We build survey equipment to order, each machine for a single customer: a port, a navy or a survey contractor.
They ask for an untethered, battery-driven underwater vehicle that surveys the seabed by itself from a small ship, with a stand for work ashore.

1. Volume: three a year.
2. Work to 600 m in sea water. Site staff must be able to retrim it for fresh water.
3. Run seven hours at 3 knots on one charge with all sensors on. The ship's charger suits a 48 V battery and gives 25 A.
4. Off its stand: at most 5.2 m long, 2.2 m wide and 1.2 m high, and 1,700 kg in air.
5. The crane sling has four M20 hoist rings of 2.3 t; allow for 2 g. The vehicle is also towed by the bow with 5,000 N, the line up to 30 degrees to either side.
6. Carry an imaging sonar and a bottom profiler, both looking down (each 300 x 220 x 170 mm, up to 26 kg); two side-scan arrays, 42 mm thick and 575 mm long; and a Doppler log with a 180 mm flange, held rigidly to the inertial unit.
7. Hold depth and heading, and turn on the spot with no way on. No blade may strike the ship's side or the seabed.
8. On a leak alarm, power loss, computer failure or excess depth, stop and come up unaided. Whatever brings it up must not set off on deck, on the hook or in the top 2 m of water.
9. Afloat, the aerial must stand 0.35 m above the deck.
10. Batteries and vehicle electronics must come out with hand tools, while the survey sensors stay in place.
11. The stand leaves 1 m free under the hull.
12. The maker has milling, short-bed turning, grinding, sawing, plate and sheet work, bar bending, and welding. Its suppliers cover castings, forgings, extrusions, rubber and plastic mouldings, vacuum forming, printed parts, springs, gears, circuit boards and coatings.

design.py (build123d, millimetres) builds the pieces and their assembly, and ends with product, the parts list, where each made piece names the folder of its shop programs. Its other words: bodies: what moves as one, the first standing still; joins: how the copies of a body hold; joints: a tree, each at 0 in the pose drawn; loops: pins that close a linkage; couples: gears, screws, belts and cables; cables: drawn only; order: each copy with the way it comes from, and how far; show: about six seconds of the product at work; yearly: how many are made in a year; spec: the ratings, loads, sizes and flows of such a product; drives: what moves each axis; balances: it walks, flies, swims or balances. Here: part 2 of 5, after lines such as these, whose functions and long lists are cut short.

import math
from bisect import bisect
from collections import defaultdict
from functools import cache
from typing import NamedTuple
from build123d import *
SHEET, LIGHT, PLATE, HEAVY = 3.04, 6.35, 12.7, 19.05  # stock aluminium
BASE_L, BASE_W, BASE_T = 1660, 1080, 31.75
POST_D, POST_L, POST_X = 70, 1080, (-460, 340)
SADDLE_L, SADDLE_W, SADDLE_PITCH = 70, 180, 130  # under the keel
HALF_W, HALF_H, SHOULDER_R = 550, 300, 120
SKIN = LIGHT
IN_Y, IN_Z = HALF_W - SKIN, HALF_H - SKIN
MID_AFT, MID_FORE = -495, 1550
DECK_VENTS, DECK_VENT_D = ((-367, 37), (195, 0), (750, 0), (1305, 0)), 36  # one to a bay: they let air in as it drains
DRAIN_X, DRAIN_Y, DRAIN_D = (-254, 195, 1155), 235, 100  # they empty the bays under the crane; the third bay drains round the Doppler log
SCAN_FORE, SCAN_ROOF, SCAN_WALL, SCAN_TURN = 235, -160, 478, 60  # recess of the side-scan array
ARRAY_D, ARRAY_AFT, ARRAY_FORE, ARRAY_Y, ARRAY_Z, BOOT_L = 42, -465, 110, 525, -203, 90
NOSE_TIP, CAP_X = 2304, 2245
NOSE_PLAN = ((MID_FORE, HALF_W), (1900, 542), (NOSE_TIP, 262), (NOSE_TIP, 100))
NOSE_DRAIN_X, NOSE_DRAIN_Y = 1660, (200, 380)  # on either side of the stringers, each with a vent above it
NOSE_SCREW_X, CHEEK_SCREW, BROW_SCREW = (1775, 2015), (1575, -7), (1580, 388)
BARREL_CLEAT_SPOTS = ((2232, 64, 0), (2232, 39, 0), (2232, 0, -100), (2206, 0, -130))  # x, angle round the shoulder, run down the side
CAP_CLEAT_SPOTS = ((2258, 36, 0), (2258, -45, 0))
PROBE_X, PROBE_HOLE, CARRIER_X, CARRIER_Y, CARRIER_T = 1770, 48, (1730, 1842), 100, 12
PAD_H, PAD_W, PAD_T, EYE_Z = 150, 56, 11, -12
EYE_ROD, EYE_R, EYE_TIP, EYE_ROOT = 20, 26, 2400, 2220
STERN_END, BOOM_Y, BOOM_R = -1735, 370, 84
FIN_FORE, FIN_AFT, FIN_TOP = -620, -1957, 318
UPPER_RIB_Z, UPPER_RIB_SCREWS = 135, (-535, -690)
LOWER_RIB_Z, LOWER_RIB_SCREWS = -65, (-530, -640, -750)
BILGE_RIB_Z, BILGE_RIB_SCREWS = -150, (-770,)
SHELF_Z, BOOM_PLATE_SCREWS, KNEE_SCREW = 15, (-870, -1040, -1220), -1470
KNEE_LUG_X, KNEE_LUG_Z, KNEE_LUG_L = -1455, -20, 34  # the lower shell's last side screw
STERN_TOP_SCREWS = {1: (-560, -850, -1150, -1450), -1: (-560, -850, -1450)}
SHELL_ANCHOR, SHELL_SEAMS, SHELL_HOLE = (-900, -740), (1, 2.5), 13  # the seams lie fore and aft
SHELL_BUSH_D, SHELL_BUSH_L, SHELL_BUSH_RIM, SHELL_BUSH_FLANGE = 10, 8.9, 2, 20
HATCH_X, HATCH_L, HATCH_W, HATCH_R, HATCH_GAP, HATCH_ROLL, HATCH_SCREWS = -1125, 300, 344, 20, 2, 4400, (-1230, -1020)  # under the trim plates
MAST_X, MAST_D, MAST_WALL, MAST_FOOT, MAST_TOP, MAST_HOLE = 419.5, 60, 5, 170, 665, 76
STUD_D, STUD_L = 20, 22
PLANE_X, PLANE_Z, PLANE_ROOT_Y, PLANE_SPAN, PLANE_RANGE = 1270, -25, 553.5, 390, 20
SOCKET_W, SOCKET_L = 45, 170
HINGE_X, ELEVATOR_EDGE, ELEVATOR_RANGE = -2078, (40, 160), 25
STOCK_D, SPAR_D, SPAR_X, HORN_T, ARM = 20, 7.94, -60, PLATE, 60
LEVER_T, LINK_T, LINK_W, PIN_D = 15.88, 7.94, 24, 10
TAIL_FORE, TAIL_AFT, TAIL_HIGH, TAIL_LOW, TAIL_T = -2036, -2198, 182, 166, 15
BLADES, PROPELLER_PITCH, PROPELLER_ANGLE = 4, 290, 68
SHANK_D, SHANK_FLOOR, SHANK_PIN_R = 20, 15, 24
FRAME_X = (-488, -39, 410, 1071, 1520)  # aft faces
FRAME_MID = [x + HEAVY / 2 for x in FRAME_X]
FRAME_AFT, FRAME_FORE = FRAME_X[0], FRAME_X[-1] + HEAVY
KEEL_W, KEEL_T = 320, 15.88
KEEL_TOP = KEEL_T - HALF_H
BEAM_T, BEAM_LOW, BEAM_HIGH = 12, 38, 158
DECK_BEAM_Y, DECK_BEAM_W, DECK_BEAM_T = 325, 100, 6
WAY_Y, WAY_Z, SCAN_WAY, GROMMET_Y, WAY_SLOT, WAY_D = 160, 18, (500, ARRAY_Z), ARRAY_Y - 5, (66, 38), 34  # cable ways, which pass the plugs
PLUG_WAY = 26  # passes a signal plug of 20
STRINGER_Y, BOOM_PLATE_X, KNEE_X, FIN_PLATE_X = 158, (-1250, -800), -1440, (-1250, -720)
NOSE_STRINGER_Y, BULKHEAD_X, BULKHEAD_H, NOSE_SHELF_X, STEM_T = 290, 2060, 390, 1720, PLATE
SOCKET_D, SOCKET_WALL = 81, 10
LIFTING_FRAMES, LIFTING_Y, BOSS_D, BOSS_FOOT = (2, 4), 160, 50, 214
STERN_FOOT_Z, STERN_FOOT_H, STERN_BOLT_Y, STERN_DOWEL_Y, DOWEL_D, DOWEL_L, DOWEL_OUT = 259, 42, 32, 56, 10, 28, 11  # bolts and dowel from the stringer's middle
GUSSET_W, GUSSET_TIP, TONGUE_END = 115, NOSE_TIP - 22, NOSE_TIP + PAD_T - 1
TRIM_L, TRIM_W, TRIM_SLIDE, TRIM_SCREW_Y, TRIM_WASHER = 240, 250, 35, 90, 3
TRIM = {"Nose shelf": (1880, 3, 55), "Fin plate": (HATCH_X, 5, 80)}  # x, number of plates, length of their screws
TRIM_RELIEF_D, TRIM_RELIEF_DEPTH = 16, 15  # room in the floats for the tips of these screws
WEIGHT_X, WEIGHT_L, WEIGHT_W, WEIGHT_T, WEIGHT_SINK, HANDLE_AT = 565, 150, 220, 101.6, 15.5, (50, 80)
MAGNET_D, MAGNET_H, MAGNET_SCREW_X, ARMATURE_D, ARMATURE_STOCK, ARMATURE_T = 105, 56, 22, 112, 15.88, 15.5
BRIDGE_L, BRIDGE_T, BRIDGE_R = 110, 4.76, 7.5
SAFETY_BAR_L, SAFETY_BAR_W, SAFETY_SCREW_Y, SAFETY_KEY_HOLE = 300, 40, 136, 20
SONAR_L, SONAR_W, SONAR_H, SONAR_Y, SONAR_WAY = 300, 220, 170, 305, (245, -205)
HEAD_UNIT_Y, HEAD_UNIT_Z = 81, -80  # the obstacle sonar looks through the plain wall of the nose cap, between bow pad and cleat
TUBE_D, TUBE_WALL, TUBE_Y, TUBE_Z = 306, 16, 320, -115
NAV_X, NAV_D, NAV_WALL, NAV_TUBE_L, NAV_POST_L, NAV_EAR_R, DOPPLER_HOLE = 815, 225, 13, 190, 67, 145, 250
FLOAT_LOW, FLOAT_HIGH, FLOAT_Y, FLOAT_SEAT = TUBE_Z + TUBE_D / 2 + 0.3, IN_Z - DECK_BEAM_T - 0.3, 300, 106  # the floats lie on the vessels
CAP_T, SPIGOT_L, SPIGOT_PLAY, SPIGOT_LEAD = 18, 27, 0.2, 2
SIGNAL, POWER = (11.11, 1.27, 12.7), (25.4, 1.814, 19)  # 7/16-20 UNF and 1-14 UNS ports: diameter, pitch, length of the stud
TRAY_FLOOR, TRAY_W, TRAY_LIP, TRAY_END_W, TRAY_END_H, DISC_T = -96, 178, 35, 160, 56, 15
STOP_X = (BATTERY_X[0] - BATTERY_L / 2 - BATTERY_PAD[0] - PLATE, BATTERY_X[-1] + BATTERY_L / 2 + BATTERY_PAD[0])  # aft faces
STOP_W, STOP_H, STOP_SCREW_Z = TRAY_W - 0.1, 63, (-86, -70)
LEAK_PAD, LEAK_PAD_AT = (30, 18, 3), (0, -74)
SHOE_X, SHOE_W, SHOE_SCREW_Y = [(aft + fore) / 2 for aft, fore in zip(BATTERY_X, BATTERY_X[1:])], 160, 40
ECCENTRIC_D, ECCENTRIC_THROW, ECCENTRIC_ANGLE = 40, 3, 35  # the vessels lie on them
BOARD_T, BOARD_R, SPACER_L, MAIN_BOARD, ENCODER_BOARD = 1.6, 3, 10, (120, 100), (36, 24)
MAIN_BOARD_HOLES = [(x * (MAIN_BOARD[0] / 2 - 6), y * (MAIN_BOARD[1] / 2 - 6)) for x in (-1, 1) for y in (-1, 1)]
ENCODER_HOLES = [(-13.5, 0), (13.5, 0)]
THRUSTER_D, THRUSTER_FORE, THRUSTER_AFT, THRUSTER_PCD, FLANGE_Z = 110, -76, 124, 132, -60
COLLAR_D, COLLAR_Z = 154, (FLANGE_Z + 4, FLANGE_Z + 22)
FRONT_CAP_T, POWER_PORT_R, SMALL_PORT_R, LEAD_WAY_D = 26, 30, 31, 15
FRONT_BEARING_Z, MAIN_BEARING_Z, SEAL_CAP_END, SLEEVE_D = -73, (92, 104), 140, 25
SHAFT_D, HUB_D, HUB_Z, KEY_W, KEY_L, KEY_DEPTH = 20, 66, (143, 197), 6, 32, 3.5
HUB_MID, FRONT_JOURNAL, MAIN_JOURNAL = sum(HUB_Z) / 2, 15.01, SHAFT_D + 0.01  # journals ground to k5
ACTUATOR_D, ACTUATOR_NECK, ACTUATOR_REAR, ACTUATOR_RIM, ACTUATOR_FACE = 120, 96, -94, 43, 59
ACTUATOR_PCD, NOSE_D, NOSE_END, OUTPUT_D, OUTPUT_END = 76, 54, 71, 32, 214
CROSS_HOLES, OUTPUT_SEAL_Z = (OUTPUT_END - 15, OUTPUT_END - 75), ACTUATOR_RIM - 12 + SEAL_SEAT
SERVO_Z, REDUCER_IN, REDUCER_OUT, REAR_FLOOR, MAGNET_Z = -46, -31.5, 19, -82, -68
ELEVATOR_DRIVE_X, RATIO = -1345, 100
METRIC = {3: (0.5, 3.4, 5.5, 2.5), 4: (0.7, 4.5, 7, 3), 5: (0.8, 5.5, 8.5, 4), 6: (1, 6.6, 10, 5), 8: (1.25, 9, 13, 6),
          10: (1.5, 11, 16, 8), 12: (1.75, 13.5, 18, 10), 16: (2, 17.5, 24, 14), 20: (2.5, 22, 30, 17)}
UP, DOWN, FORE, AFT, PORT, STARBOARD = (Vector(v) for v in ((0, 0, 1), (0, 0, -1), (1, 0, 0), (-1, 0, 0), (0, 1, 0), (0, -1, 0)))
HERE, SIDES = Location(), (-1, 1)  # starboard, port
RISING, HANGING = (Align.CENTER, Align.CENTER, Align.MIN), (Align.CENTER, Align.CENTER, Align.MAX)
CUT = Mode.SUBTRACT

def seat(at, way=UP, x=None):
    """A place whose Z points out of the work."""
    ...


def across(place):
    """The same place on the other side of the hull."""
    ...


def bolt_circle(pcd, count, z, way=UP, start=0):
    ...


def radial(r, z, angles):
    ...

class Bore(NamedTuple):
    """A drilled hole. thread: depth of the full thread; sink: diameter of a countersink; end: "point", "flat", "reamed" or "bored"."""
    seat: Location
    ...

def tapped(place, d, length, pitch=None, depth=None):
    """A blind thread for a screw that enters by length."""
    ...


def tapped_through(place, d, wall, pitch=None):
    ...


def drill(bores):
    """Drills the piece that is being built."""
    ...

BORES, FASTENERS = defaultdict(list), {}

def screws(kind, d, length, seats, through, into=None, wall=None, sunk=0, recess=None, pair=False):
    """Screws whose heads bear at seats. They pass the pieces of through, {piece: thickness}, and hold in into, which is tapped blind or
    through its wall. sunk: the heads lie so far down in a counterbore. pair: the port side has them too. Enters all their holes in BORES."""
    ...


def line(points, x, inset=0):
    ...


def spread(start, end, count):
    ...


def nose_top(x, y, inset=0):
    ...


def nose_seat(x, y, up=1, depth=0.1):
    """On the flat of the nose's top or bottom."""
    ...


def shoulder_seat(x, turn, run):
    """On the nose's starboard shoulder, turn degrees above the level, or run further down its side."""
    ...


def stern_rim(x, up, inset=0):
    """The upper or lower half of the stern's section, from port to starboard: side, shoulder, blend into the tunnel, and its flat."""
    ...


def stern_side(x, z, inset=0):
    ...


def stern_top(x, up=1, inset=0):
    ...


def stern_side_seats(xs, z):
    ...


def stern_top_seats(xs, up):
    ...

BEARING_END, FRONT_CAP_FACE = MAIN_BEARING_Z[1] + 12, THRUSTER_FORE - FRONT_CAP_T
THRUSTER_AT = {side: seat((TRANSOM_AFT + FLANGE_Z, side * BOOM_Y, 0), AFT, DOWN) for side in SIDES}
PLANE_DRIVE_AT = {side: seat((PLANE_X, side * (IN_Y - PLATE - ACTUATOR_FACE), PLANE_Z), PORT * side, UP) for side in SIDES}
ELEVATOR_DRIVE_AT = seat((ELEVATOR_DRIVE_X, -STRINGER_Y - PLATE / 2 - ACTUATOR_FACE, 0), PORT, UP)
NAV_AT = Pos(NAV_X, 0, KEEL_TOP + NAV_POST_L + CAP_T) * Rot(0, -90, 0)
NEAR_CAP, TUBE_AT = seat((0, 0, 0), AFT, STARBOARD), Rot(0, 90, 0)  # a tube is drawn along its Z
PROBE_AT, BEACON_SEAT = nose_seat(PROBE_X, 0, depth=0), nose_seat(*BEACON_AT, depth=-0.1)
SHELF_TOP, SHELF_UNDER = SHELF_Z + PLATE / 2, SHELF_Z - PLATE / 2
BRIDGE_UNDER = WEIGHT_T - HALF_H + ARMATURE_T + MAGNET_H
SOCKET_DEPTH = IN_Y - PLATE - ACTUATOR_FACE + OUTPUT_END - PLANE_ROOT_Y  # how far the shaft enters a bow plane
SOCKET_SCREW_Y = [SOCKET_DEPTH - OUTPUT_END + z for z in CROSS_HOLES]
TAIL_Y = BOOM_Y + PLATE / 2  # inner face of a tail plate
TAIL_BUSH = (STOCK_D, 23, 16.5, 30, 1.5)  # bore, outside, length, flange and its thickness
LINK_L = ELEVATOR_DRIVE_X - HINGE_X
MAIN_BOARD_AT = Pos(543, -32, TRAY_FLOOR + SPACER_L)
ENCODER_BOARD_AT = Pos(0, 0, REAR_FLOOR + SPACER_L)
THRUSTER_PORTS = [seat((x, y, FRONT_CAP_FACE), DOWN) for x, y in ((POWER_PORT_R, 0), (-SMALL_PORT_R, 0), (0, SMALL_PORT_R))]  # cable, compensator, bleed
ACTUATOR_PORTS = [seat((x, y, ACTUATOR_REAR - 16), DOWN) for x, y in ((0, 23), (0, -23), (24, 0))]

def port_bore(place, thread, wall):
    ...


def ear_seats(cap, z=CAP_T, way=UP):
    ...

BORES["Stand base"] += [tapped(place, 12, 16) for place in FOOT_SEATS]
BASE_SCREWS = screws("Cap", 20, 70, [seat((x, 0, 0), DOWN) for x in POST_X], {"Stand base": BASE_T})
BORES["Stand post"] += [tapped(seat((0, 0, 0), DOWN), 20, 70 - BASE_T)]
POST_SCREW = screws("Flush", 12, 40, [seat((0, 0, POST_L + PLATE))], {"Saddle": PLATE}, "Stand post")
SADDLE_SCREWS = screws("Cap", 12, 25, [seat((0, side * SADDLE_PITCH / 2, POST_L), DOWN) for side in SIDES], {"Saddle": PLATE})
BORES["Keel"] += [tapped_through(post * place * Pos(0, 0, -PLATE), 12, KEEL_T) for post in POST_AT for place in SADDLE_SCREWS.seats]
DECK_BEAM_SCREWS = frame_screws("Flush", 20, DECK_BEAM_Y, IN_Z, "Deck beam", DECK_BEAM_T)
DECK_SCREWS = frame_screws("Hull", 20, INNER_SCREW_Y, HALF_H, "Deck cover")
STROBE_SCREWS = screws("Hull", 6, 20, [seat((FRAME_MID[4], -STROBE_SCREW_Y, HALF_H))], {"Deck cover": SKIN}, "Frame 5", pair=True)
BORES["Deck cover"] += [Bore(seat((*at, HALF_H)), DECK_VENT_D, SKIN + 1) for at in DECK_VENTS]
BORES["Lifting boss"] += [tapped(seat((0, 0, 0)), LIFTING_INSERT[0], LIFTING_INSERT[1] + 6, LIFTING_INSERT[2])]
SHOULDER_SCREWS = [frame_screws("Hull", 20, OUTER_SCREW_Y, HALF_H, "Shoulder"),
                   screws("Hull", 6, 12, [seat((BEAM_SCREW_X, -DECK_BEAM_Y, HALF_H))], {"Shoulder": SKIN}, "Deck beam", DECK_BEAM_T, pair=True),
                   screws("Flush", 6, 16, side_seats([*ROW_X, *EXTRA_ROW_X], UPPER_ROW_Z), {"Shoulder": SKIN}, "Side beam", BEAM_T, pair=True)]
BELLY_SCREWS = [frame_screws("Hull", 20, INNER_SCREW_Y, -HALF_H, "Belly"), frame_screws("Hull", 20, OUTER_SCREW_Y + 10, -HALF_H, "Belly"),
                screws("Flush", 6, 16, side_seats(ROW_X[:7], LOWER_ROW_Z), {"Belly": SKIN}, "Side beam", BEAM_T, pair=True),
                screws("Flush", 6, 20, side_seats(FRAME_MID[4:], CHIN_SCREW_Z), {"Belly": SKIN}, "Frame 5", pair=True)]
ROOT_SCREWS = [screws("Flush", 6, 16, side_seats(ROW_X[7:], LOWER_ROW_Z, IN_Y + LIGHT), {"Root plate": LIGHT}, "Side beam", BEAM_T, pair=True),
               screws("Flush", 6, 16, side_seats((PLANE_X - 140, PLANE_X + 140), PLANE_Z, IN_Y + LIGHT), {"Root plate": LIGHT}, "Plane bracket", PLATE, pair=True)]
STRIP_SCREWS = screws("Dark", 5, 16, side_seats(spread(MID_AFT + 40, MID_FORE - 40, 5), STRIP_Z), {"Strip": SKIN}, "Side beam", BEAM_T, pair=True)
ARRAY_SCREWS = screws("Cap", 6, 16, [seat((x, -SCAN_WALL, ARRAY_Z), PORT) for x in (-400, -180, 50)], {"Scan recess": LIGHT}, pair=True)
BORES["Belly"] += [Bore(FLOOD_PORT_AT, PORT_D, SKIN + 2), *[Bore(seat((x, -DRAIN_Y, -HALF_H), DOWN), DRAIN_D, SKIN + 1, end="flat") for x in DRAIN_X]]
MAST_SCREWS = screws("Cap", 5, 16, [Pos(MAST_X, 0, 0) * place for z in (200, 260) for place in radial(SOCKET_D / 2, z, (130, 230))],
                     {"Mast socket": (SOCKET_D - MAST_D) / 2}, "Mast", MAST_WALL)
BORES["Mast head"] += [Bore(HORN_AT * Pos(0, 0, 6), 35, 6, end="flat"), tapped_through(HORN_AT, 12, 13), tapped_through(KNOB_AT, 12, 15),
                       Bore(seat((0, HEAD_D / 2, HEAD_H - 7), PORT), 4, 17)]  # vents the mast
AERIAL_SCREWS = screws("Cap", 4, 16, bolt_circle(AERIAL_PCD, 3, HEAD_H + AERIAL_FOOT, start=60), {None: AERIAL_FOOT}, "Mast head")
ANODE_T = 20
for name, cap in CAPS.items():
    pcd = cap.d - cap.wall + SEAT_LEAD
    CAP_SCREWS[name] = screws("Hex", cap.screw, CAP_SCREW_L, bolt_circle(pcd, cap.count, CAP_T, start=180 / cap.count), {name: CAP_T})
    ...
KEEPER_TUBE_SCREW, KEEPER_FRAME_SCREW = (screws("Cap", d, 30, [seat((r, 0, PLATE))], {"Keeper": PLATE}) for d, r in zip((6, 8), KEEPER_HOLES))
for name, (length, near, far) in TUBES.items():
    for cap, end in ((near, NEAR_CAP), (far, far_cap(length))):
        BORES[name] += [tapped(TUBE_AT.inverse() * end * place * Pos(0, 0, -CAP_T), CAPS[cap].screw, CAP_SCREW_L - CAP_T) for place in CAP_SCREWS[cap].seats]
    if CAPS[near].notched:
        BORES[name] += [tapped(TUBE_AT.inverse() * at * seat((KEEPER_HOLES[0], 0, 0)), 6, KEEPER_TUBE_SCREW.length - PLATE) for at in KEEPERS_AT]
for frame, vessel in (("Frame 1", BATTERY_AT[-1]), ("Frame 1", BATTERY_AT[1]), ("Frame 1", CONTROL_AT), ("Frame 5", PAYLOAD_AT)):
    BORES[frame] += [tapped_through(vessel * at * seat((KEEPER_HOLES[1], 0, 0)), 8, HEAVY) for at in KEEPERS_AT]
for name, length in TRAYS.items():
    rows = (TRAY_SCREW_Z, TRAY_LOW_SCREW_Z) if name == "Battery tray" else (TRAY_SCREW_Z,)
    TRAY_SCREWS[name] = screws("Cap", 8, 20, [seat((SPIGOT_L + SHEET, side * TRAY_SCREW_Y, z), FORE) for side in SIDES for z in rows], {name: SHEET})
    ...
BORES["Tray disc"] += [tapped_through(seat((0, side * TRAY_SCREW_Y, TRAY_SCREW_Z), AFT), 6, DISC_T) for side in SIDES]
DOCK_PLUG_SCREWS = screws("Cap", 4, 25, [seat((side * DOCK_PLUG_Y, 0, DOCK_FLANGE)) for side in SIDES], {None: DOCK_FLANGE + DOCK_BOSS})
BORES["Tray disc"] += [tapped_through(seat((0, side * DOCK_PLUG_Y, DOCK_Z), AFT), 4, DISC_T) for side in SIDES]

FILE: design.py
STOP_SCREWS = [screws("Cap", 6, 20, [seat((x + PLATE / 2, side * (TRAY_W / 2 + SHEET), z), PORT * side) for side in SIDES for z in STOP_SCREW_Z], {"Battery tray": SHEET})
               for x in STOP_X]
BORES["Battery stop"] += [tapped(seat((PLATE / 2, side * STOP_W / 2, z), PORT * side), 6, 20 - SHEET) for side in SIDES for z in STOP_SCREW_Z]
SHOE_SCREWS = screws("Flush", 4, 16, [seat((x, side * SHOE_SCREW_Y, TRAY_FLOOR)) for x in SHOE_X for side in SIDES], {"Battery tray": SHEET})
BORES["Tray shoe"] += [tapped(seat((DISC_T / 2, side * SHOE_SCREW_Y, TRAY_FLOOR - SHEET)), 4, SHOE_SCREWS.length - SHEET) for side in SIDES]


def eccentric_seats(x, y, way):
    """Two under the vessel at y, on the frame's face at x. Each has its throw along the tube's wall, at the middle of its setting."""
    return [Pos(x, y, TUBE_Z) * Rot(side * ECCENTRIC_ANGLE, 0, 0) * seat((0, -side * ECCENTRIC_THROW, -(TUBE_D + ECCENTRIC_D) / 2 - 0.02), way, PORT * side) for side in SIDES]


ECCENTRIC_SEATS = {"Frame 2": [place for side in SIDES for place in eccentric_seats(FRAME_X[1], side * TUBE_Y, AFT)], "Frame 3": eccentric_seats(FRAME_X[2], 0, AFT),
                   "Frame 4": [place for side in SIDES for place in eccentric_seats(FRAME_X[3], side * TUBE_Y, AFT)] + eccentric_seats(FRAME_X[3] + HEAVY, 0, FORE)}
ECCENTRIC_WASHER = 1.6
BORES["Eccentric"] += [Bore(seat((0, 0, DISC_T)), METRIC[8][1], DISC_T + 1)]
ECCENTRIC_SCREWS = [screws("Cap", 8, 30, [place * Pos(0, 0, DISC_T + ECCENTRIC_WASHER) for place in seats], {None: DISC_T + ECCENTRIC_WASHER}, frame, HEAVY)
                    for frame, seats in ECCENTRIC_SEATS.items()]
MAIN_BOARD_SCREWS = screws("Cap", 3, 16, [MAIN_BOARD_AT * Pos(x, y, BOARD_T) for x, y in MAIN_BOARD_HOLES], {None: BOARD_T + SPACER_L}, "Control tray", SHEET)
NAV_SCREWS = screws("Cap", 8, 100, ear_seats("Navigation base", 0, DOWN), {"Navigation base": CAP_T})
NAV_POSTS = [NAV_AT * NEAR_CAP * place for place in ear_seats("Navigation base", CAP_T + NAV_POST_L, DOWN)]
BORES["Navigation post"] += [Bore(seat((0, 0, NAV_POST_L)), METRIC[8][1], NAV_POST_L + 1)]
BORES["Keel"] += [tapped_through(place, 8, KEEL_T) for place in NAV_POSTS]
DOPPLER_SCREWS = screws("Cap", 6, 25, bolt_circle(160, 4, CAP_T + 12), {None: 12}, "Navigation base")
INERTIAL_FEET = [(x * 65, y * 35) for x in SIDES for y in SIDES]
INERTIAL_SCREWS = screws("Cap", 6, 20, [seat((x, y, -SPIGOT_L - 8), DOWN) for x, y in INERTIAL_FEET], {None: 8}, "Navigation base")
LEAK_PAD_SCREW = screws("Cap", 4, 10, [seat((*LEAK_PAD_AT, -SPIGOT_L - LEAK_PAD[2]), DOWN)], {None: LEAK_PAD[2]}, "Navigation base")
DOPPLER_WAY, DOPPLER_RING, DOPPLER_GLAND = (0, 58), (136, 3), (3.8, 2.3)  # the head's face seal lies round the cable way
BORES["Navigation base"] += [Bore(seat((*DOPPLER_WAY, CAP_T)), 10, CAP_T + SPIGOT_L + 1)]

# Drop weight, sonars, floats, trim and anodes
BRIDGE_Y = (WEIGHT_W / 2 + 10, KEEL_W / 2 - 2)  # legs and toes
BRIDGE_SCREWS = screws("Cap", 8, 20, [seat((WEIGHT_X + x, 15 - BRIDGE_Y[1], KEEL_TOP + BRIDGE_T)) for x in (-30, 30)], {"Bridge": BRIDGE_T}, "Keel", KEEL_T, pair=True)
MAGNET_SCREWS = screws("Cap", 8, 16, [seat((WEIGHT_X + x, 0, BRIDGE_UNDER + BRIDGE_T)) for x in (-MAGNET_SCREW_X, MAGNET_SCREW_X)], {"Bridge": BRIDGE_T})
# One screw in the middle holds the weight, so that its rough face cannot bow the armature. It comes out through the safety bar, and two M10 handles then lower the weight
WEIGHT_SCREW = screws("Cap", 12, 100, [seat((0, 0, WEIGHT_SINK), DOWN)], {"Drop weight": WEIGHT_T - WEIGHT_SINK}, sunk=WEIGHT_SINK)
BORES["Drop weight"] += [tapped(seat((side * HANDLE_AT[0], side * HANDLE_AT[1], 0), DOWN), 10, 17) for side in SIDES]
BORES["Armature"] += [tapped_through(seat((0, 0, 0), DOWN), 12, ARMATURE_STOCK)]
BORES["Safety bar"] += [Bore(seat((WEIGHT_X, 0, -HALF_H)), SAFETY_KEY_HOLE, LIGHT + 1)]
SAFETY_SCREWS = screws("Cap", 8, 20, [seat((WEIGHT_X, -SAFETY_SCREW_Y, -HALF_H - LIGHT), DOWN)], {"Safety bar": LIGHT}, "Keel", KEEL_T, pair=True)
SONAR_AT = {side: Pos(FRAME_X[4], side * SONAR_Y, 0.5 - IN_Z) for side in SIDES}
SONAR_FEET = [(y, z) for y in (-90, 90) for z in (35, SONAR_H - 25)]
SONAR_SCREWS = screws("Cap", 8, 35, [SONAR_AT[-1] * seat((HEAVY, y, z), FORE) for y, z in SONAR_FEET], {"Frame 5": HEAVY}, pair=True)
HEAD_UNIT_AT = seat((BULKHEAD_X + PLATE, HEAD_UNIT_Y, HEAD_UNIT_Z), FORE, PORT)
HEAD_UNIT_SCREWS = screws("Cap", 6, 25, [HEAD_UNIT_AT * place for place in bolt_circle(80, 4, -PLATE, DOWN, 45)], {"Bulkhead": PLATE})
FLOAT_WASHER = 2.5


def float_screws(piece, height, feet, way, plate, pair=True):
    """M10 screws on washers, sunk in a float that stands on a plate."""
    for foot in feet:
        BORES[piece] += [Bore(seat(Vector(foot) + way * height, way), 32, height - FLOAT_SEAT, end="flat"),
                         Bore(seat(Vector(foot) + way * FLOAT_SEAT, way), METRIC[10][1], FLOAT_SEAT + 1)]
    return screws("Cap", 10, 120, [seat(Vector(foot) + way * (FLOAT_SEAT + FLOAT_WASHER), way) for foot in feet], {None: FLOAT_SEAT + FLOAT_WASHER}, plate, PLATE, pair=pair)


STERN_FLOATS = {  # above or below its plate, from and to starboard of the centre line, aft and fore end
    "Upper boom float": (1, (172, 445), (-1275, -625)), "Lower boom float": (-1, (172, 445), (-1275, -700)), "Fin float": (1, (14, 144), (-1275, -625)),
    "Keel float": (-1, (-144, 144), (-965, -700))}
NOSE_FLOAT_X, NOSE_FLOAT_Y, NOSE_FLOAT_H, NOSE_WAY_X = (1566, BULKHEAD_X - 15), 277, 200, 1670
CHIN_FLOAT_X, CHIN_FLOAT_Y, CHIN_FLOAT_H = (NOSE_SHELF_X, NOSE_FLOAT_X[1]), (TRIM_W / 2 + 10, NOSE_FLOAT_Y), 225
CHEEK_FLOAT_X, CHEEK_FLOAT_H = (1610, 1960), 300
STERN_FLOAT_SCREWS = {
    "Upper boom float": float_screws("Upper boom float", 250, [(x, -250, SHELF_TOP) for x in (-890, -1140)], UP, "Boom plate"),
    "Lower boom float": float_screws("Lower boom float", 260, [(x, -380, SHELF_UNDER) for x in (-890, -1140)], DOWN, "Boom plate"),
    "Fin float": float_screws("Fin float", 250, [(x, -STRINGER_Y / 2, SHELF_TOP) for x in (-800, -1000)], UP, "Fin plate"),
    "Keel float": float_screws("Keel float", 275, [(-850, side * STRINGER_Y / 2, SHELF_UNDER) for side in SIDES], DOWN, "Fin plate", pair=False)}
NOSE_FLOAT_SCREWS = float_screws("Nose float", NOSE_FLOAT_H, [(1890, y, SHELF_TOP) for y in (-200, 200)], UP, "Nose shelf", pair=False)
BORES["Nose float"] += [Bore(seat((NOSE_WAY_X, 0, SHELF_TOP + NOSE_FLOAT_H)), 25, NOSE_FLOAT_H + 1)]  # for the water probe's lead
CHIN_FLOAT_SCREWS = float_screws("Chin float", CHIN_FLOAT_H, [(x, -sum(CHIN_FLOAT_Y) / 2, SHELF_UNDER) for x in (1790, 1980)], DOWN, "Nose shelf")
CHEEK_FLOAT_SCREWS = float_screws("Cheek float", 240, [(x, -NOSE_STRINGER_Y - PLATE / 2, -30) for x in (1680, 1870)], STARBOARD, "Nose stringer")
TRIM_SCREWS = {name: screws("Cap", 12, length, [seat((x, -TRIM_SCREW_Y, SHELF_UNDER - count * PLATE - TRIM_WASHER), DOWN)], {None: count * PLATE + TRIM_WASHER}, name, PLATE, pair=True)
               for name, (x, count, length) in TRIM.items()}
for block, shelf, sides in (("Nose float", "Nose shelf", SIDES), ("Fin float", "Fin plate", (-1,))):
    BORES[block] += [Bore(seat((TRIM[shelf][0], side * TRIM_SCREW_Y, SHELF_TOP), DOWN), TRIM_RELIEF_D, TRIM_RELIEF_DEPTH) for side in sides]
CLIP_Y, CLIP_WALL, CLIP_W, CLIP_REACH = 465, 2, 12, 17
CLIPS = {"Power clip": (16, DOWN, (-830, -1150)), "Signal clip": (8, UP, (-920, -1180))}  # on the boom plates: cable, face, and x
CLIP_SCREWS = {name: screws("Cap", 5, 12, [seat(Vector(x, -CLIP_Y - CLIP_REACH, SHELF_Z) + way * (PLATE / 2 + CLIP_WALL), way) for x in xs], {None: CLIP_WALL}, "Boom plate", PLATE,
                            pair=name == "Power clip") for name, (_, way, xs) in CLIPS.items()}
STERN_ANODE_SCREWS = screws("Cap", 8, 30, [seat((-1465, -STRINGER_Y - PLATE / 2 - ANODE_T, -42), STARBOARD)], {None: ANODE_T}, "Stern stringer", PLATE, pair=True)
NOSE_ANODE_SCREWS = screws("Cap", 8, 30, [seat((1640, -NOSE_STRINGER_Y - PLATE / 2 - ANODE_T, 190), STARBOARD)], {None: ANODE_T}, "Nose stringer", PLATE, pair=True)

# Stern and nose
LINER = SKIN + 0.25  # the frame's edges lie so far within the outer skin
# The stern comes off whole from outside: upper shell and its floats, the ribs' screws, three plugs and these eight bolts.
# The trays then draw out aft with their caps; the tubes stay on their keepers, and the far caps' leads part at the docks
STERN_FEET, STERN_FOOT_X = {"Upper foot": STERN_FOOT_Z, "Lower foot": -STERN_FOOT_Z}, FRAME_AFT - PLATE
STERN_BOLTS = [screws("Cap", 10, 30, [seat((STERN_FOOT_X, side * STERN_BOLT_Y - STRINGER_Y, z), AFT) for side in SIDES], {name: PLATE}, "Frame 1", HEAVY, pair=True)
               for name, z in STERN_FEET.items()]
DOWEL_SEATS = [seat((FRAME_AFT, side * (STRINGER_Y + STERN_DOWEL_Y), STERN_FOOT_Z), AFT) for side in SIDES]
BORES["Frame 1"] += [Bore(place, DOWEL_D, HEAVY + 2, end="reamed") for place in DOWEL_SEATS]
BORES["Upper foot"] += [Bore(DOWEL_SEATS[0] * Rot(180, 0, 0), DOWEL_D + 0.1, PLATE + 2, sink=DOWEL_D + 2, end="reamed")]
NOSE_BOLTS = screws("Cap", 6, 40, [seat((FRAME_X[4], -NOSE_STRINGER_Y, z), AFT) for z in (250, 180, 110, -60, -100)], {"Frame 5": HEAVY}, "Nose stringer", pair=True)
SHELL_BUSH_FOOT = 0.15 - LINER  # under a screw's seat in the skin: the bush stands on the frame, and its flange 0.3 over the shell
KNEE_LUG_SEAT = stern_side_seats([KNEE_LUG_X], KNEE_LUG_Z)[0]
BORES["Knee lug"] += [tapped(seat((0, 0, SHELL_BUSH_FOOT)), 5, 20 - SHELL_BUSH_L)]
BORES["Shell bush"] += [Bore(seat((0, 0, 0)), METRIC[5][1], SHELL_BUSH_L + 1, sink=2.24 * 5)]


def shell_screws(shell, rows):
    """The screws that hold a stern shell fast, and those in its bushes. Each row is a kind of screw, its seats to starboard, and the piece that takes it."""
    fast, sliding = [], []
    for kind, seats, into in rows:
        anchors = [place for place in seats if SHELL_ANCHOR[0] < place.position.X < SHELL_ANCHOR[1]]
        others = [place for place in seats if place not in anchors]
        BORES[shell] += [Bore(place, SHELL_HOLE, LINER + 1) for place in others + [across(place) for place in others]]
        fast.append(screws(kind, 6, 20, anchors, {shell: LINER}, into, pair=True))
        sliding.append(screws(kind, 5, 20, [place * Pos(0, 0, SHELL_BUSH_FOOT + SHELL_BUSH_L) for place in others], {None: SHELL_BUSH_L}, into, pair=True))
    return fast, sliding


STERN_SHELL_SCREWS = {
    1: shell_screws("Upper stern shell", [("Flush", stern_side_seats(UPPER_RIB_SCREWS, UPPER_RIB_Z), "Upper rib"), ("Flush", stern_side_seats(BOOM_PLATE_SCREWS, SHELF_Z), "Boom plate"),
                                          ("Flush", stern_side_seats([KNEE_SCREW], SHELF_Z), "Boom knee"), ("Hull", stern_top_seats(STERN_TOP_SCREWS[1], 1), "Stern stringer")]),
    -1: shell_screws("Lower stern shell", [("Flush", stern_side_seats(LOWER_RIB_SCREWS, LOWER_RIB_Z), "Lower rib"), ("Flush", stern_side_seats(BILGE_RIB_SCREWS, BILGE_RIB_Z), "Bilge rib"),
                                           ("Flush", [KNEE_LUG_SEAT], None), ("Hull", stern_top_seats(STERN_TOP_SCREWS[-1], -1), "Stern stringer")])}
TRIM_HATCH_SCREWS = screws("Hull", 6, 20, stern_top_seats(HATCH_SCREWS, -1), {"Trim hatch": LINER}, "Stern stringer", pair=True)
CHEEK_SEAT = shoulder_seat(CHEEK_SCREW[0], 0, CHEEK_SCREW[1] - shoulder_seat(CHEEK_SCREW[0], 0, 1).position.Z + 1)
NOSE_SCREWS = [screws("Flush", 6, 20, [nose_seat(x, -NOSE_STRINGER_Y, up) for x in NOSE_SCREW_X for up in SIDES], {"Nose barrel": LINER}, "Nose stringer", pair=True),
               screws("Flush", 6, 20, [CHEEK_SEAT], {"Nose barrel": LINER}, "Cheek rib", pair=True),
               screws("Flush", 6, 20, [nose_seat(BROW_SCREW[0], -BROW_SCREW[1])], {"Nose barrel": LINER}, "Brow lug", pair=True)]
CLEAT_T = 10
BARREL_CLEAT_SCREWS = screws("Flush", 6, 16, [shoulder_seat(*spot) for spot in BARREL_CLEAT_SPOTS], {"Nose barrel": LINER}, pair=True)
CAP_CLEAT_SCREWS = screws("Flush", 6, 16, [shoulder_seat(*spot) for spot in CAP_CLEAT_SPOTS], {"Nose cap": LINER}, pair=True)
CARRIER_SCREWS = screws("Flush", 6, 16, [nose_seat(x, -CARRIER_Y) for x in CARRIER_X], {"Nose barrel": LINER}, pair=True)
INSERT_D, INSERT_L, PROBE_STUD = 7, 8, 24
CLEAT_INSERTS, CARRIER_INSERTS = ([place * Pos(0, 0, -LINER - 0.7) for place in seats] for seats in (BARREL_CLEAT_SCREWS.seats + CAP_CLEAT_SCREWS.seats, CARRIER_SCREWS.seats))
BORES["Cleat"] += [Bore(place * Pos(0, 0, 0.7), INSERT_D, CLEAT_T + 2) for place in CLEAT_INSERTS if place.position.Y < 0]
BORES["Probe carrier"] += [Bore(place * Pos(0, 0, 0.7), INSERT_D, CARRIER_T + 2) for place in CARRIER_INSERTS]
BORES["Nose barrel"] += [Bore(PROBE_AT, PROBE_HOLE, SKIN + 1), Bore(BEACON_SEAT, STUD_D + 0.5, SKIN + 1)]
BORES["Nose barrel"] += [Bore(nose_seat(NOSE_DRAIN_X, side * y, up), d, LINER + 4, end="flat") for y in NOSE_DRAIN_Y for side in SIDES for up, d in ((-1, DRAIN_D), (1, DECK_VENT_D))]
BORES["Probe carrier"] += [Bore(PROBE_AT * Pos(0, 0, -LINER), STUD_D + 0.5, CARRIER_T + 2)]
STEM_SCREWS = screws("Cap", 6, 30, [seat((BULKHEAD_X, 0, z), AFT) for z in (-130, -95, 80, 130)], {"Bulkhead": PLATE}, "Stem")
GUSSET_SCREWS = screws("Cap", 6, 30, [seat((BULKHEAD_X, -y, EYE_Z), AFT) for y in (GUSSET_W - 45, GUSSET_W - 15)], {"Bulkhead": PLATE}, "Stem gusset", pair=True)
PAD_SAG = 200  # radius of the pad's face


def pad_face(z):
    return NOSE_TIP + PAD_T - PAD_SAG + math.sqrt(PAD_SAG ** 2 - (z - EYE_Z) ** 2)


PAD_SCREWS = [screws("Dark", 3, length, [seat((pad_face(z) - 0.1, 0, z), (pad_face(z) - NOSE_TIP - PAD_T + PAD_SAG, 0, z - EYE_Z))], {"Bow pad": grip}, "Nose cap", SKIN + 2)
              for z, grip, length in ((EYE_Z - 52, 13.2, 20), (EYE_Z + 52, 7.5, 16))]

# Thrusters and guards
THRUSTER_SCREWS = screws("Cap", 5, 25, bolt_circle(THRUSTER_PCD, 6, FLANGE_Z - PLATE, DOWN, 30), {None: PLATE}, "Thruster housing")
BORES["Transom"] += [Bore(THRUSTER_AT[side] * place, METRIC[5][1], PLATE + 1) for side in SIDES for place in THRUSTER_SCREWS.seats]
FRONT_CAP_SCREWS = screws("Cap", 4, 35, bolt_circle(100, 6, FRONT_CAP_FACE, DOWN, 30), {"Thruster front cap": FRONT_CAP_T}, "Thruster housing")
SEAL_CAP_SCREWS = screws("Cap", 4, 20, bolt_circle(58, 4, SEAL_CAP_END - 5), {"Seal cap": SEAL_CAP_END - 5 - THRUSTER_AFT}, "Thruster housing", sunk=5)
COLLAR_SCREWS = screws("Hull", 5, 16, radial(BOOM_R, sum(COLLAR_Z) / 2, range(45, 360, 90)), {"Guard collar": BOOM_R - COLLAR_D / 2}, "Thruster housing")
FRONT_CAP_L = FRONT_BEARING_Z + 9 - FRONT_CAP_FACE
BORES["Thruster front cap"] += [port_bore(THRUSTER_PORTS[0], POWER, FRONT_CAP_T - 1), Bore(THRUSTER_PORTS[0], LEAD_WAY_D, FRONT_CAP_L + 1),  # only the leads' way passes the gland
                                *[port_bore(place, SIGNAL, FRONT_CAP_L) for place in THRUSTER_PORTS[1:]]]
BLADE_ANGLES = [360 * k / BLADES for k in range(BLADES)]
BORES["Propeller hub"] += [Bore(place, SHANK_D, HUB_D / 2 - SHANK_FLOOR, end="flat") for place in radial(HUB_D / 2, HUB_MID, BLADE_ANGLES)]
BLADE_SCREWS = screws("Cap", 4, 50, bolt_circle(2 * SHANK_PIN_R, BLADES, HUB_Z[1]), {"Propeller hub": HUB_Z[1] - HUB_MID})
BORES["Propeller hub"] += [tapped_through(place, 4, HUB_MID - HUB_Z[0] - SHANK_D / 2) for place in bolt_circle(2 * SHANK_PIN_R, BLADES, HUB_Z[0], DOWN)]
for name in ("Right-hand blade", "Left-hand blade"):
    BORES[name] += [Bore(seat((SHANK_PIN_R, 0, SHANK_D / 2)), 4.1, SHANK_D + 1)]
TAIL_SCREW_X, TAIL_SCREW_R = (TAIL_FORE - 14, TAIL_FORE - 40), 160
TAIL_SCREWS = screws("Hull", 6, 25, [seat((x, -TAIL_Y - TAIL_T, up * TAIL_SCREW_R), STARBOARD) for x in TAIL_SCREW_X for up in SIDES], {"Tail plate": TAIL_T})
BORES["Tail plate"] += [Bore(seat((HINGE_X, -TAIL_Y, 0), PORT), TAIL_BUSH[1], TAIL_T + 2, end="reamed")]
BORES["Tail lug"] += [tapped_through(seat((x, -PLATE / 2, TAIL_SCREW_R), STARBOARD), 6, PLATE) for x in TAIL_SCREW_X]

# Actuators, planes and elevator
REDUCER_SCREWS = screws("Cap", 3, 16, bolt_circle(84, 12, 8), {None: 8}, "Actuator housing")
OUTPUT_SCREWS = screws("Cap", 4, 12, bolt_circle(46, 8, REDUCER_OUT + 7), {"Output shaft": 7})
HUB_SCREWS = screws("Cap", 3, 10, bolt_circle(27.5, 6, REDUCER_IN - 6, DOWN), {"Rotor hub": 6})
OUTPUT_CAP_SCREWS = screws("Cap", 4, 20, bolt_circle(109, 6, ACTUATOR_FACE - 5), {"Output cap": ACTUATOR_FACE - 5 - ACTUATOR_RIM}, "Actuator housing", sunk=5)
REAR_CAP_SCREWS = screws("Cap", 4, 25, bolt_circle(83, 6, ACTUATOR_REAR - 16, DOWN), {"Rear cap": 16}, "Actuator housing")
ENCODER_SCREWS = screws("Cap", 3, 20, [ENCODER_BOARD_AT * Pos(x, y, BOARD_T) for x, y in ENCODER_HOLES], {None: BOARD_T + SPACER_L}, "Rear cap")
MOUNT_SCREWS = screws("Flush", 6, 20, bolt_circle(ACTUATOR_PCD, 4, ACTUATOR_FACE + PLATE, start=45), {None: PLATE}, "Output cap")
for name, at in (("Plane bracket", PLANE_DRIVE_AT[-1]), ("Stern stringer", ELEVATOR_DRIVE_AT)):
    BORES[name] += [Bore(at * place, METRIC[6][1], PLATE + 1, sink=2.24 * 6) for place in MOUNT_SCREWS.seats]
BORES["Rear cap"] += [port_bore(place, SIGNAL, 28) for place in ACTUATOR_PORTS]
BORES["Output shaft"] += [tapped_through(seat((OUTPUT_D / 2, 0, z), FORE), 8, OUTPUT_D) for z in CROSS_HOLES]
BORES["Output shaft"] += [Bore(Rot(0, 0, 22.5) * seat((21, 0, REDUCER_OUT + 7), (4, 0, 3)) * Pos(0, 0, 3), 3, 14)]  # lets the oil through to the seal
BORES["Encoder rod"] += [Bore(seat((0, 0, MAGNET_Z), DOWN), 6.1, 3)]
BORES["Plane socket"] += [Bore(seat((0, 0, 0), STARBOARD), OUTPUT_D, SOCKET_DEPTH + 3, end="bored")]
PLANE_SCREWS = screws("Cap", 8, 30, [seat((0, y, -SOCKET_W / 2), DOWN) for y in SOCKET_SCREW_Y], {"Plane socket": (SOCKET_W - OUTPUT_D) / 2 + 1})
for name, hand in (("Starboard plane lower half", 1), ("Port plane lower half", -1)):
    BORES[name] += [Bore(seat((0, hand * y, 45)), 15, 45 - SOCKET_W / 2 + 1) for y in SOCKET_SCREW_Y]
LEVER_R = 26
LEVER_SCREW = screws("Cap", 8, 30, [seat((0, 0, LEVER_R))], {"Lever": LEVER_R - OUTPUT_D / 2 + 1})
BORES["Lever"] += [Bore(seat((0, LEVER_T / 2, 0), PORT), OUTPUT_D, LEVER_T + 1, end="bored"), tapped_through(seat((0, LEVER_T / 2, -ARM), PORT), 8, LEVER_T)]

BORES["Link"] += [Bore(seat((x, LINK_T / 2, 0), PORT), PIN_D + 2, LINK_T + 2, end="reamed") for x in (0, -LINK_L)]
BORES["Horn"] += [Bore(seat((0, HORN_T / 2, 0), PORT), STOCK_D, HORN_T + 2, end="reamed"), Bore(seat((SPAR_X, HORN_T / 2, 0), PORT), 8, HORN_T + 2, end="reamed"),
                  tapped_through(seat((0, -HORN_T / 2, -ARM), STARBOARD), 8, HORN_T)]


# ---------------------------------------------------------------- stand
def make_stand_base():
    with BuildPart() as base:
        with BuildSketch():
            RectangleRounded(BASE_L, BASE_W, 10)
        extrude(amount=BASE_T)
        drill(BORES["Stand base"])
    return base.part


def make_stand_post():
    with BuildPart() as post:
        Cylinder(POST_D / 2, POST_L, align=RISING)
        drill(BORES["Stand post"])
    return post.part


def make_saddle():
    with BuildPart() as saddle:
        with BuildSketch(Plane.XY.offset(POST_L)):
            SlotOverall(SADDLE_W, SADDLE_L, rotation=90)
        extrude(amount=PLATE)
        drill(BORES["Saddle"])
    return saddle.part


# ---------------------------------------------------------------- frame
def upright(y):
    """A fore-and-aft plane, drawn in x and z; what is extruded from it grows to starboard."""
    return Plane.XZ.offset(-y)


def rectangle_between(u0, u1, v0, v1, radius=0, mode=Mode.ADD):
    """A rectangle by its edges, in the sketch that is being drawn."""
    with Locations(((u0 + u1) / 2, (v0 + v1) / 2)):
        if radius:
            RectangleRounded(abs(u1 - u0), abs(v1 - v0), radius, mode=mode)
        else:
            Rectangle(abs(u1 - u0), abs(v1 - v0), mode=mode)


def make_frame(number):
    """Cross frames 1 to 5, from the stern. The vessels slide through their large holes."""
    with BuildPart() as frame:
        with BuildSketch(Plane.YZ.offset(FRAME_X[number - 1])):
            RectangleRounded(2 * IN_Y, 2 * IN_Z, SHOULDER_R - SKIN + 3)
            rectangle_between(-KEEL_W / 2 - 0.2, KEEL_W / 2 + 0.2, -HALF_H, KEEL_TOP, mode=CUT)
            with Locations(*[(y, TUBE_Z) for y in ((-TUBE_Y, 0, TUBE_Y) if number < 5 else (0,))]):
                Circle(TUBE_D / 2 + 1.5, mode=CUT)
            if number == 3:  # the mast's socket, and the way for its cable
                rectangle_between(-SOCKET_D / 2 - 0.2, SOCKET_D / 2 + 0.2, MAST_FOOT, HALF_H, mode=CUT)
                rectangle_between(-20, 20, MAST_FOOT - 70, MAST_FOOT + 20, 10, CUT)
            else:
                rectangle_between(-110, 110, 90, 230, 40, CUT)
            for side in SIDES:
                rectangle_between(side * (IN_Y - BEAM_T), side * HALF_W, BEAM_LOW - 0.2, BEAM_HIGH + 0.2, mode=CUT)
                rectangle_between(side * DECK_BEAM_Y - DECK_BEAM_W / 2 - 0.5, side * DECK_BEAM_Y + DECK_BEAM_W / 2 + 0.5, IN_Z - DECK_BEAM_T, HALF_H, mode=CUT)
                if number < 5:
                    rectangle_between(side * 230, side * 450, 90, 230, 40, CUT)
                    with Locations((side * WAY_Y, WAY_Z)):
                        SlotOverall(*WAY_SLOT, mode=CUT)
                if number == 2:
                    rectangle_between(side * SCAN_WALL, side * HALF_W, -HALF_H, SCAN_ROOF + LIGHT, mode=CUT)
                if number in LIFTING_FRAMES:
                    rectangle_between(side * LIFTING_Y - BOSS_D / 2 - 0.2, side * LIFTING_Y + BOSS_D / 2 + 0.2, BOSS_FOOT, HALF_H, mode=CUT)
                for y, z, d in ([(*SCAN_WAY, WAY_D)] if number > 2 else []) + ([(*SONAR_WAY, PLUG_WAY)] if number == 5 else []):
                    with Locations((side * y, z)):
                        Circle(d / 2, mode=CUT)
        extrude(amount=HEAVY)
        drill(BORES[f"Frame {number}"])
    return frame.part


def make_keel():
    with BuildPart() as keel:
        with BuildSketch(Plane.XY.offset(-HALF_H)):
            rectangle_between(MID_AFT, MID_FORE, -KEEL_W / 2, KEEL_W / 2)
            with Locations((NAV_X, 0)):
                Circle(DOPPLER_HOLE / 2, mode=CUT)
            with Locations((WEIGHT_X, 0)):
                RectangleRounded(WEIGHT_L + 6, WEIGHT_W + 6, 13, mode=CUT)
        extrude(amount=KEEL_T)
        drill(BORES["Keel"])
    return keel.part


def make_lifting_boss():
    """Welded into a frame. Its top lies flush in the deck, and is the hoist ring's seat."""
    with BuildPart() as boss:
        Cylinder(BOSS_D / 2, HALF_H - BOSS_FOOT, align=HANGING)
        drill(BORES["Lifting boss"])
    return boss.part


def make_side_beam():
    with BuildPart() as beam:
        with BuildSketch(Plane.YZ.offset(FRAME_AFT)):
            rectangle_between(-IN_Y, BEAM_T - IN_Y, BEAM_LOW, BEAM_HIGH)
        extrude(amount=FRAME_FORE - FRAME_AFT)
        drill(BORES["Side beam"])
    return beam.part


def make_deck_beam():
    """Screwed on over the floats, which it holds down."""
    with BuildPart() as beam:
        with BuildSketch(Plane.YZ.offset(FRAME_AFT)):
            rectangle_between(-DECK_BEAM_Y - DECK_BEAM_W / 2, -DECK_BEAM_Y + DECK_BEAM_W / 2, IN_Z - DECK_BEAM_T, IN_Z)
        extrude(amount=FRAME_FORE - FRAME_AFT)
        drill(BORES["Deck beam"])
    return beam.part


def make_plane_bracket():
    with BuildPart() as bracket:
        with BuildSketch(upright(PLATE - IN_Y)):
            rectangle_between(FRAME_X[3] + HEAVY, FRAME_X[4], 2 * PLANE_Z - BEAM_LOW, BEAM_LOW)
            with Locations((PLANE_X, PLANE_Z)):
                Circle(NOSE_D / 2 + 0.15, mode=CUT)
        extrude(amount=PLATE)
        drill(BORES["Plane bracket"])
    return bracket.part


def folded(plane, corners, thickness, radius):
    """The section of a sheet whose middle runs through the corners, bent at that inner radius."""
    with BuildSketch(plane) as section:
        with BuildLine():
            FilletPolyline(*corners, radius=radius + thickness / 2)
        trace(line_width=thickness)
    return section.sketch


RECESS_X, RECESS_R = (FRAME_AFT + HEAVY, SCAN_FORE), 10
RECESS_FOLD = ((0.3 - IN_Y, SCAN_ROOF + LIGHT / 2), (-SCAN_WALL - LIGHT / 2, SCAN_ROOF + LIGHT / 2), (-SCAN_WALL - LIGHT / 2, -279))


def make_scan_recess(side):
    with BuildPart() as recess:
        extrude(folded(Plane.YZ.offset(RECESS_X[0]), RECESS_FOLD, LIGHT, RECESS_R), RECESS_X[1] - RECESS_X[0], FORE)
        drill(BORES["Scan recess"])
        if side > 0:
            mirror(about=Plane.XZ, mode=Mode.REPLACE)
    return recess.part


def make_recess_end():
    with BuildPart() as end:
        with BuildSketch(Plane.YZ.offset(SCAN_FORE)):
            RectangleRounded(2 * IN_Y - 1, 2 * IN_Z - 1, SHOULDER_R - SKIN)
            rectangle_between(-HALF_W, -SCAN_WALL, -HALF_H, SCAN_ROOF + LIGHT, mode=Mode.INTERSECT)
            with Locations((-GROMMET_Y, ARRAY_Z)):
                Circle(PLUG_WAY / 2, mode=CUT)
        extrude(amount=LIGHT)
    return end.part


def make_mast_socket():
    with BuildPart() as socket:
        with BuildSketch(Plane.XY.offset(MAST_FOOT)):
            with Locations((MAST_X, 0)):
                Circle(SOCKET_D / 2)
                Circle(SOCKET_D / 2 - SOCKET_WALL, mode=CUT)
        extrude(amount=FLOAT_HIGH - MAST_FOOT)
        drill(BORES["Mast socket"])
    return socket.part


def stern_edge(x0, x1, z):
    """Points on the starboard edge of a level plate at height z."""
    far = z + math.copysign(PLATE / 2, z)
    return [(x, -stern_side(x, far, LINER - 0.1)) for x in spread(x0, x1, 7)]


def make_stern_rib(name, z, screw_xs):
    """Stands aft from frame 1, and takes the stern shell's side screws."""
    with BuildPart() as rib:
        with BuildSketch(Plane.XY.offset(z - PLATE / 2)):
            with BuildLine():
                edge = Spline(*stern_edge(FRAME_AFT, screw_xs[-1] - 25, z))
                Polyline(edge @ 1, edge @ 1 + PORT * 32, (FRAME_AFT, -482), edge @ 0)
            make_face()
        extrude(amount=PLATE)
        drill(BORES[name])
    return rib.part


def make_cheek_rib():
    """Stands forward from frame 5, and takes the nose's side screw."""
    with BuildPart() as rib:
        with BuildSketch(Plane.XY.offset(CHEEK_SCREW[1] - PLATE / 2)):
            edge = [(x, -line(NOSE_PLAN, x, LINER)) for x in (MID_FORE, CHEEK_SCREW[0] + 22)]
            Polygon((FRAME_FORE, edge[0][1]), *edge, (edge[1][0], edge[1][1] + 30), (FRAME_FORE, -490), align=None)
        extrude(amount=PLATE)
        drill(BORES["Cheek rib"])
    return rib.part


def make_brow_lug():
    """Stands forward from frame 5, and takes the screw in the nose's top."""
    x, y = BROW_SCREW
    with BuildPart() as lug:
        with BuildSketch(upright(PLATE / 2 - y)):
            edge = [(u, nose_top(u, y, LINER)) for u in (x - 22, x + 22)]
            Polygon((FRAME_FORE, edge[0][1] - 3), *edge, (edge[1][0], edge[1][1] - 28), (FRAME_FORE, edge[0][1] - 50), align=None)
        extrude(amount=PLATE)
        drill(BORES["Brow lug"])
    return lug.part


def make_stern_foot(name):
    """Welded across the end of a stern stringer, and bolted to frame 1. The upper one takes a dowel."""
    z, inner = STERN_FEET[name], STERN_BOLT_Y + 17
    with BuildPart() as foot:
        with BuildSketch(Plane.YZ.offset(STERN_FOOT_X)):
            rectangle_between(-STRINGER_Y - (STERN_DOWEL_Y + 16 if z > 0 else inner), inner - STRINGER_Y, z - STERN_FOOT_H / 2, z + STERN_FOOT_H / 2, 6)
        extrude(amount=PLATE)
        drill(BORES[name])
    return foot.part


def make_stern_stringer():
    """Forks round the vessels' caps, and carries the elevator's actuator."""
    xs = spread(MID_AFT - 15, STERN_END, 12)
    with BuildPart() as stringer:
        with BuildSketch(upright(PLATE / 2 - STRINGER_Y)):
            with BuildLine():
                top, bottom = (Spline(*[(x, stern_top(x, up, LINER)) for x in xs]) for up in (1, -1))
                Line(top @ 1, bottom @ 1)
                Polyline(top @ 0, *[(STERN_FOOT_X, up * (STERN_FOOT_Z + STERN_FOOT_H / 2)) for up in (1, -1)], bottom @ 0)
            make_face()
            rectangle_between(FRAME_AFT + 100, -715, -232, 70, 70, CUT)
            with Locations((ELEVATOR_DRIVE_X, 0)):
                Circle(NOSE_D / 2 + 0.15, mode=CUT)
        extrude(amount=PLATE)
        drill(BORES["Stern stringer"])
    return stringer.part


def make_boom_plate():
    with BuildPart() as plate:
        with BuildSketch(Plane.XY.offset(SHELF_UNDER)):
            with BuildLine():
                edge = Spline(*stern_edge(*BOOM_PLATE_X, SHELF_Z))
                Polyline(edge @ 1, *[(x, -STRINGER_Y - PLATE / 2) for x in BOOM_PLATE_X[::-1]], edge @ 0)
            make_face()
            rectangle_between(-1090, -940, -440, -220, 40, CUT)
        extrude(amount=PLATE)
        drill(BORES["Boom plate"])
    return plate.part


def make_boom_knee():
    """Braces the transom beside the thruster."""
    root = -STRINGER_Y - PLATE / 2
    with BuildPart() as knee:
        with BuildSketch(Plane.XY.offset(SHELF_UNDER)):
            with BuildLine():
                edge = Spline(*stern_edge(KNEE_X, KNEE_SCREW - 25, SHELF_Z))
                Polyline(edge @ 1, (KNEE_SCREW - 25, -BOOM_Y), (KNEE_SCREW - 100, 80 - BOOM_Y), (STERN_END, 80 - BOOM_Y), (STERN_END, 115 - BOOM_Y), (STERN_END + 50, root),
                         (KNEE_X, root), edge @ 0)
            make_face()
        extrude(amount=PLATE)
        drill(BORES["Boom knee"])
    return knee.part


def make_knee_lug():
    """Hangs under a boom knee, square to the lower shell, and takes its last side screw. Its x points up."""
    top = SHELF_UNDER - KNEE_LUG_Z
    with BuildPart() as lug:
        with BuildSketch(upright(PLATE / 2)):
            Polygon((top, SHELL_BUSH_FOOT), (-8, SHELL_BUSH_FOOT), (-12, SHELL_BUSH_FOOT - 4), (-12, 8 - KNEE_LUG_L), (top, -KNEE_LUG_L), align=None)
        extrude(amount=PLATE)
        drill(BORES["Knee lug"])
    return lug.part


def make_fin_plate():
    with BuildPart() as plate:
        with BuildSketch(Plane.XY.offset(SHELF_UNDER)):
            rectangle_between(*FIN_PLATE_X, PLATE / 2 - STRINGER_Y, STRINGER_Y - PLATE / 2)
        extrude(amount=PLATE)
        drill(BORES["Fin plate"])
    return plate.part


def make_transom():
    with BuildPart() as transom:
        with BuildSketch(Plane.YZ.offset(STERN_END)):
            with BuildLine():
                add([Plane.YZ.offset(STERN_END).to_local_coords(edge) for up in SIDES for edge in stern_rim(STERN_END, up)])
            make_face()
            with Locations(*[(side * BOOM_Y, 0) for side in SIDES]):
                Circle(THRUSTER_D / 2 + 0.15, mode=CUT)
        extrude(amount=-PLATE)
        drill(BORES["Transom"])
    return transom.part


def make_fin():
    """Stands on the fin plate and on the transom, and rises through a slot in the upper shell."""
    sill = stern_top(STERN_END)
    with BuildPart() as fin:
        with BuildSketch(upright(PLATE / 2)):
            Polygon((FIN_FORE, HALF_H - 4), (FIN_FORE - 60, HALF_H + 2), (FIN_AFT, FIN_TOP), (FIN_AFT, sill), (STERN_END, sill), (STERN_END, 8), (STERN_END + 90, 8),
                    (ELEVATOR_DRIVE_X - 70, 60), (ELEVATOR_DRIVE_X + 60, 60), (FIN_PLATE_X[0] + 10, SHELF_TOP), (FIN_PLATE_X[1] - 10, SHELF_TOP),
                    (FIN_FORE, 200), align=None)
        extrude(amount=PLATE)
    return fin.part


def make_nose_stringer():
    xs = spread(MID_FORE + 10, BULKHEAD_X + PLATE, 10)
    with BuildPart() as stringer:
        with BuildSketch(upright(PLATE / 2 - NOSE_STRINGER_Y)):
            with BuildLine():
                top, bottom = (Spline(*[(x, up * nose_top(x, NOSE_STRINGER_Y + PLATE / 2, LINER + 0.1)) for x in xs]) for up in (1, -1))
                Line(top @ 1, bottom @ 1)
                Polyline(top @ 0, (FRAME_FORE, IN_Z - 14), (FRAME_FORE, 14 - IN_Z), bottom @ 0)
            make_face()
            rectangle_between(1570, 1740, -240, -140, 40, CUT)  # cable way
        extrude(amount=PLATE)
        drill(BORES["Nose stringer"])
    return stringer.part


def make_bulkhead():
    with BuildPart() as bulkhead:
        with BuildSketch(Plane.YZ.offset(BULKHEAD_X)):
            Rectangle(2 * NOSE_STRINGER_Y - PLATE, BULKHEAD_H)
            with Locations((HEAD_UNIT_Y, HEAD_UNIT_Z)):
                Circle(15, mode=CUT)
        extrude(amount=PLATE)
        drill(BORES["Bulkhead"])
    return bulkhead.part


def make_nose_shelf():
    with BuildPart() as shelf:
        with BuildSketch(Plane.XY.offset(SHELF_UNDER)):
            rectangle_between(NOSE_SHELF_X, BULKHEAD_X, PLATE / 2 - NOSE_STRINGER_Y, NOSE_STRINGER_Y - PLATE / 2)
        extrude(amount=PLATE)
        drill(BORES["Nose shelf"])
    return shelf.part


def make_stem():
    """Ties the bow eye to the bulkhead; the eye's legs are welded along its tongue."""
    tongue, root = EYE_R - EYE_ROD / 2, BULKHEAD_X + PLATE
    with BuildPart() as stem:
        with BuildSketch(upright(STEM_T / 2)):
            Polygon((root, -150), (root + 40, -150), (EYE_ROOT - 15, EYE_Z - tongue), (TONGUE_END, EYE_Z - tongue), (TONGUE_END, EYE_Z + tongue),
                    (EYE_ROOT - 15, EYE_Z + tongue), (root + 40, 150), (root, 150), align=None)
        extrude(amount=STEM_T)
        drill(BORES["Stem"])
    return stem.part


def make_stem_gusset():
    """Welded to each side of the stem, it stays the bow eye when the line pulls sideways."""
    root = BULKHEAD_X + PLATE
    with BuildPart() as gusset:
        with BuildSketch(Plane.XY.offset(EYE_Z - PLATE / 2)):
            Polygon((root, -STEM_T / 2), (root, -GUSSET_W), (root + 30, -GUSSET_W), (GUSSET_TIP, -STEM_T / 2 - 8), (GUSSET_TIP, -STEM_T / 2), align=None)
        extrude(amount=PLATE)
        drill(BORES["Stem gusset"])
    return gusset.part


BRIDGE_FOLD = [(side * y, z) for side in SIDES for y, z in
               [(BRIDGE_Y[1], KEEL_TOP + BRIDGE_T / 2), (BRIDGE_Y[0], KEEL_TOP + BRIDGE_T / 2), (BRIDGE_Y[0], BRIDGE_UNDER + BRIDGE_T / 2)][::-side]]
MAGNET_LEAD_Y = -28


def make_bridge():
    with BuildPart() as bridge:
        extrude(folded(Plane.YZ.offset(WEIGHT_X - BRIDGE_L / 2), BRIDGE_FOLD, BRIDGE_T, BRIDGE_R), BRIDGE_L, FORE)
        drill(BORES["Bridge"])
    return bridge.part


BORES["Bridge"] += [Bore(seat((WEIGHT_X, MAGNET_LEAD_Y, BRIDGE_UNDER + BRIDGE_T)), 24, BRIDGE_T + 1)]  # passes the magnet's plug


def make_drop_weight():
    with BuildPart() as weight:
        with BuildSketch():
            RectangleRounded(WEIGHT_L, WEIGHT_W, 12)
        extrude(amount=WEIGHT_T)
        drill(BORES["Drop weight"])
    return weight.part


def make_armature():
    """Magnetic stainless steel, ground flat: the face by which the magnet holds the weight."""
    with BuildPart() as armature:
        Cylinder(ARMATURE_D / 2, ARMATURE_T, align=RISING)
        drill(BORES["Armature"])
    return armature.part


def make_safety_bar():
    """Lies under the drop weight whenever the vehicle is out of the water, and is taken off at launch."""
    with BuildPart() as bar:
        with BuildSketch(Plane.XY.offset(-HALF_H - LIGHT)):
            with Locations((WEIGHT_X, 0)):
                RectangleRounded(SAFETY_BAR_W, SAFETY_BAR_L, 8)
        extrude(amount=LIGHT)
        drill(BORES["Safety bar"])
    return bar.part

def make_trim_plate():
    """Their number sets the lift, and sliding them under their screws sets the pitch. Steel stands for lead."""
    with BuildPart() as plate:
        with BuildSketch():
            RectangleRounded(TRIM_L, TRIM_W, 15)
            with GridLocations(0, 2 * TRIM_SCREW_Y, 1, 2):
                SlotCenterToCenter(2 * TRIM_SLIDE, METRIC[12][1], mode=CUT)
        extrude(amount=-PLATE)
    return plate.part


# ---------------------------------------------------------------- floats of syntactic foam
BAYS = [(aft + HEAVY + 0.3, fore - 0.3) for aft, fore in zip(FRAME_X, FRAME_X[1:])]  # the floats are sanded to fit the welded frame
POSTS = ((FRAME_MID[1], BOSS_D), (MAST_X, SOCKET_D), (FRAME_MID[3], BOSS_D))  # the centre floats lie between the lifting bosses and the mast's socket
CENTRE_FLOAT_X = list(zip([BAYS[0][0], *(x + d / 2 + 0.3 for x, d in POSTS)], [*(x - d / 2 - 0.3 for x, d in POSTS), BAYS[3][1]]))
STROBE_ROOM = 60  # the top of the foremost float is cut back so far
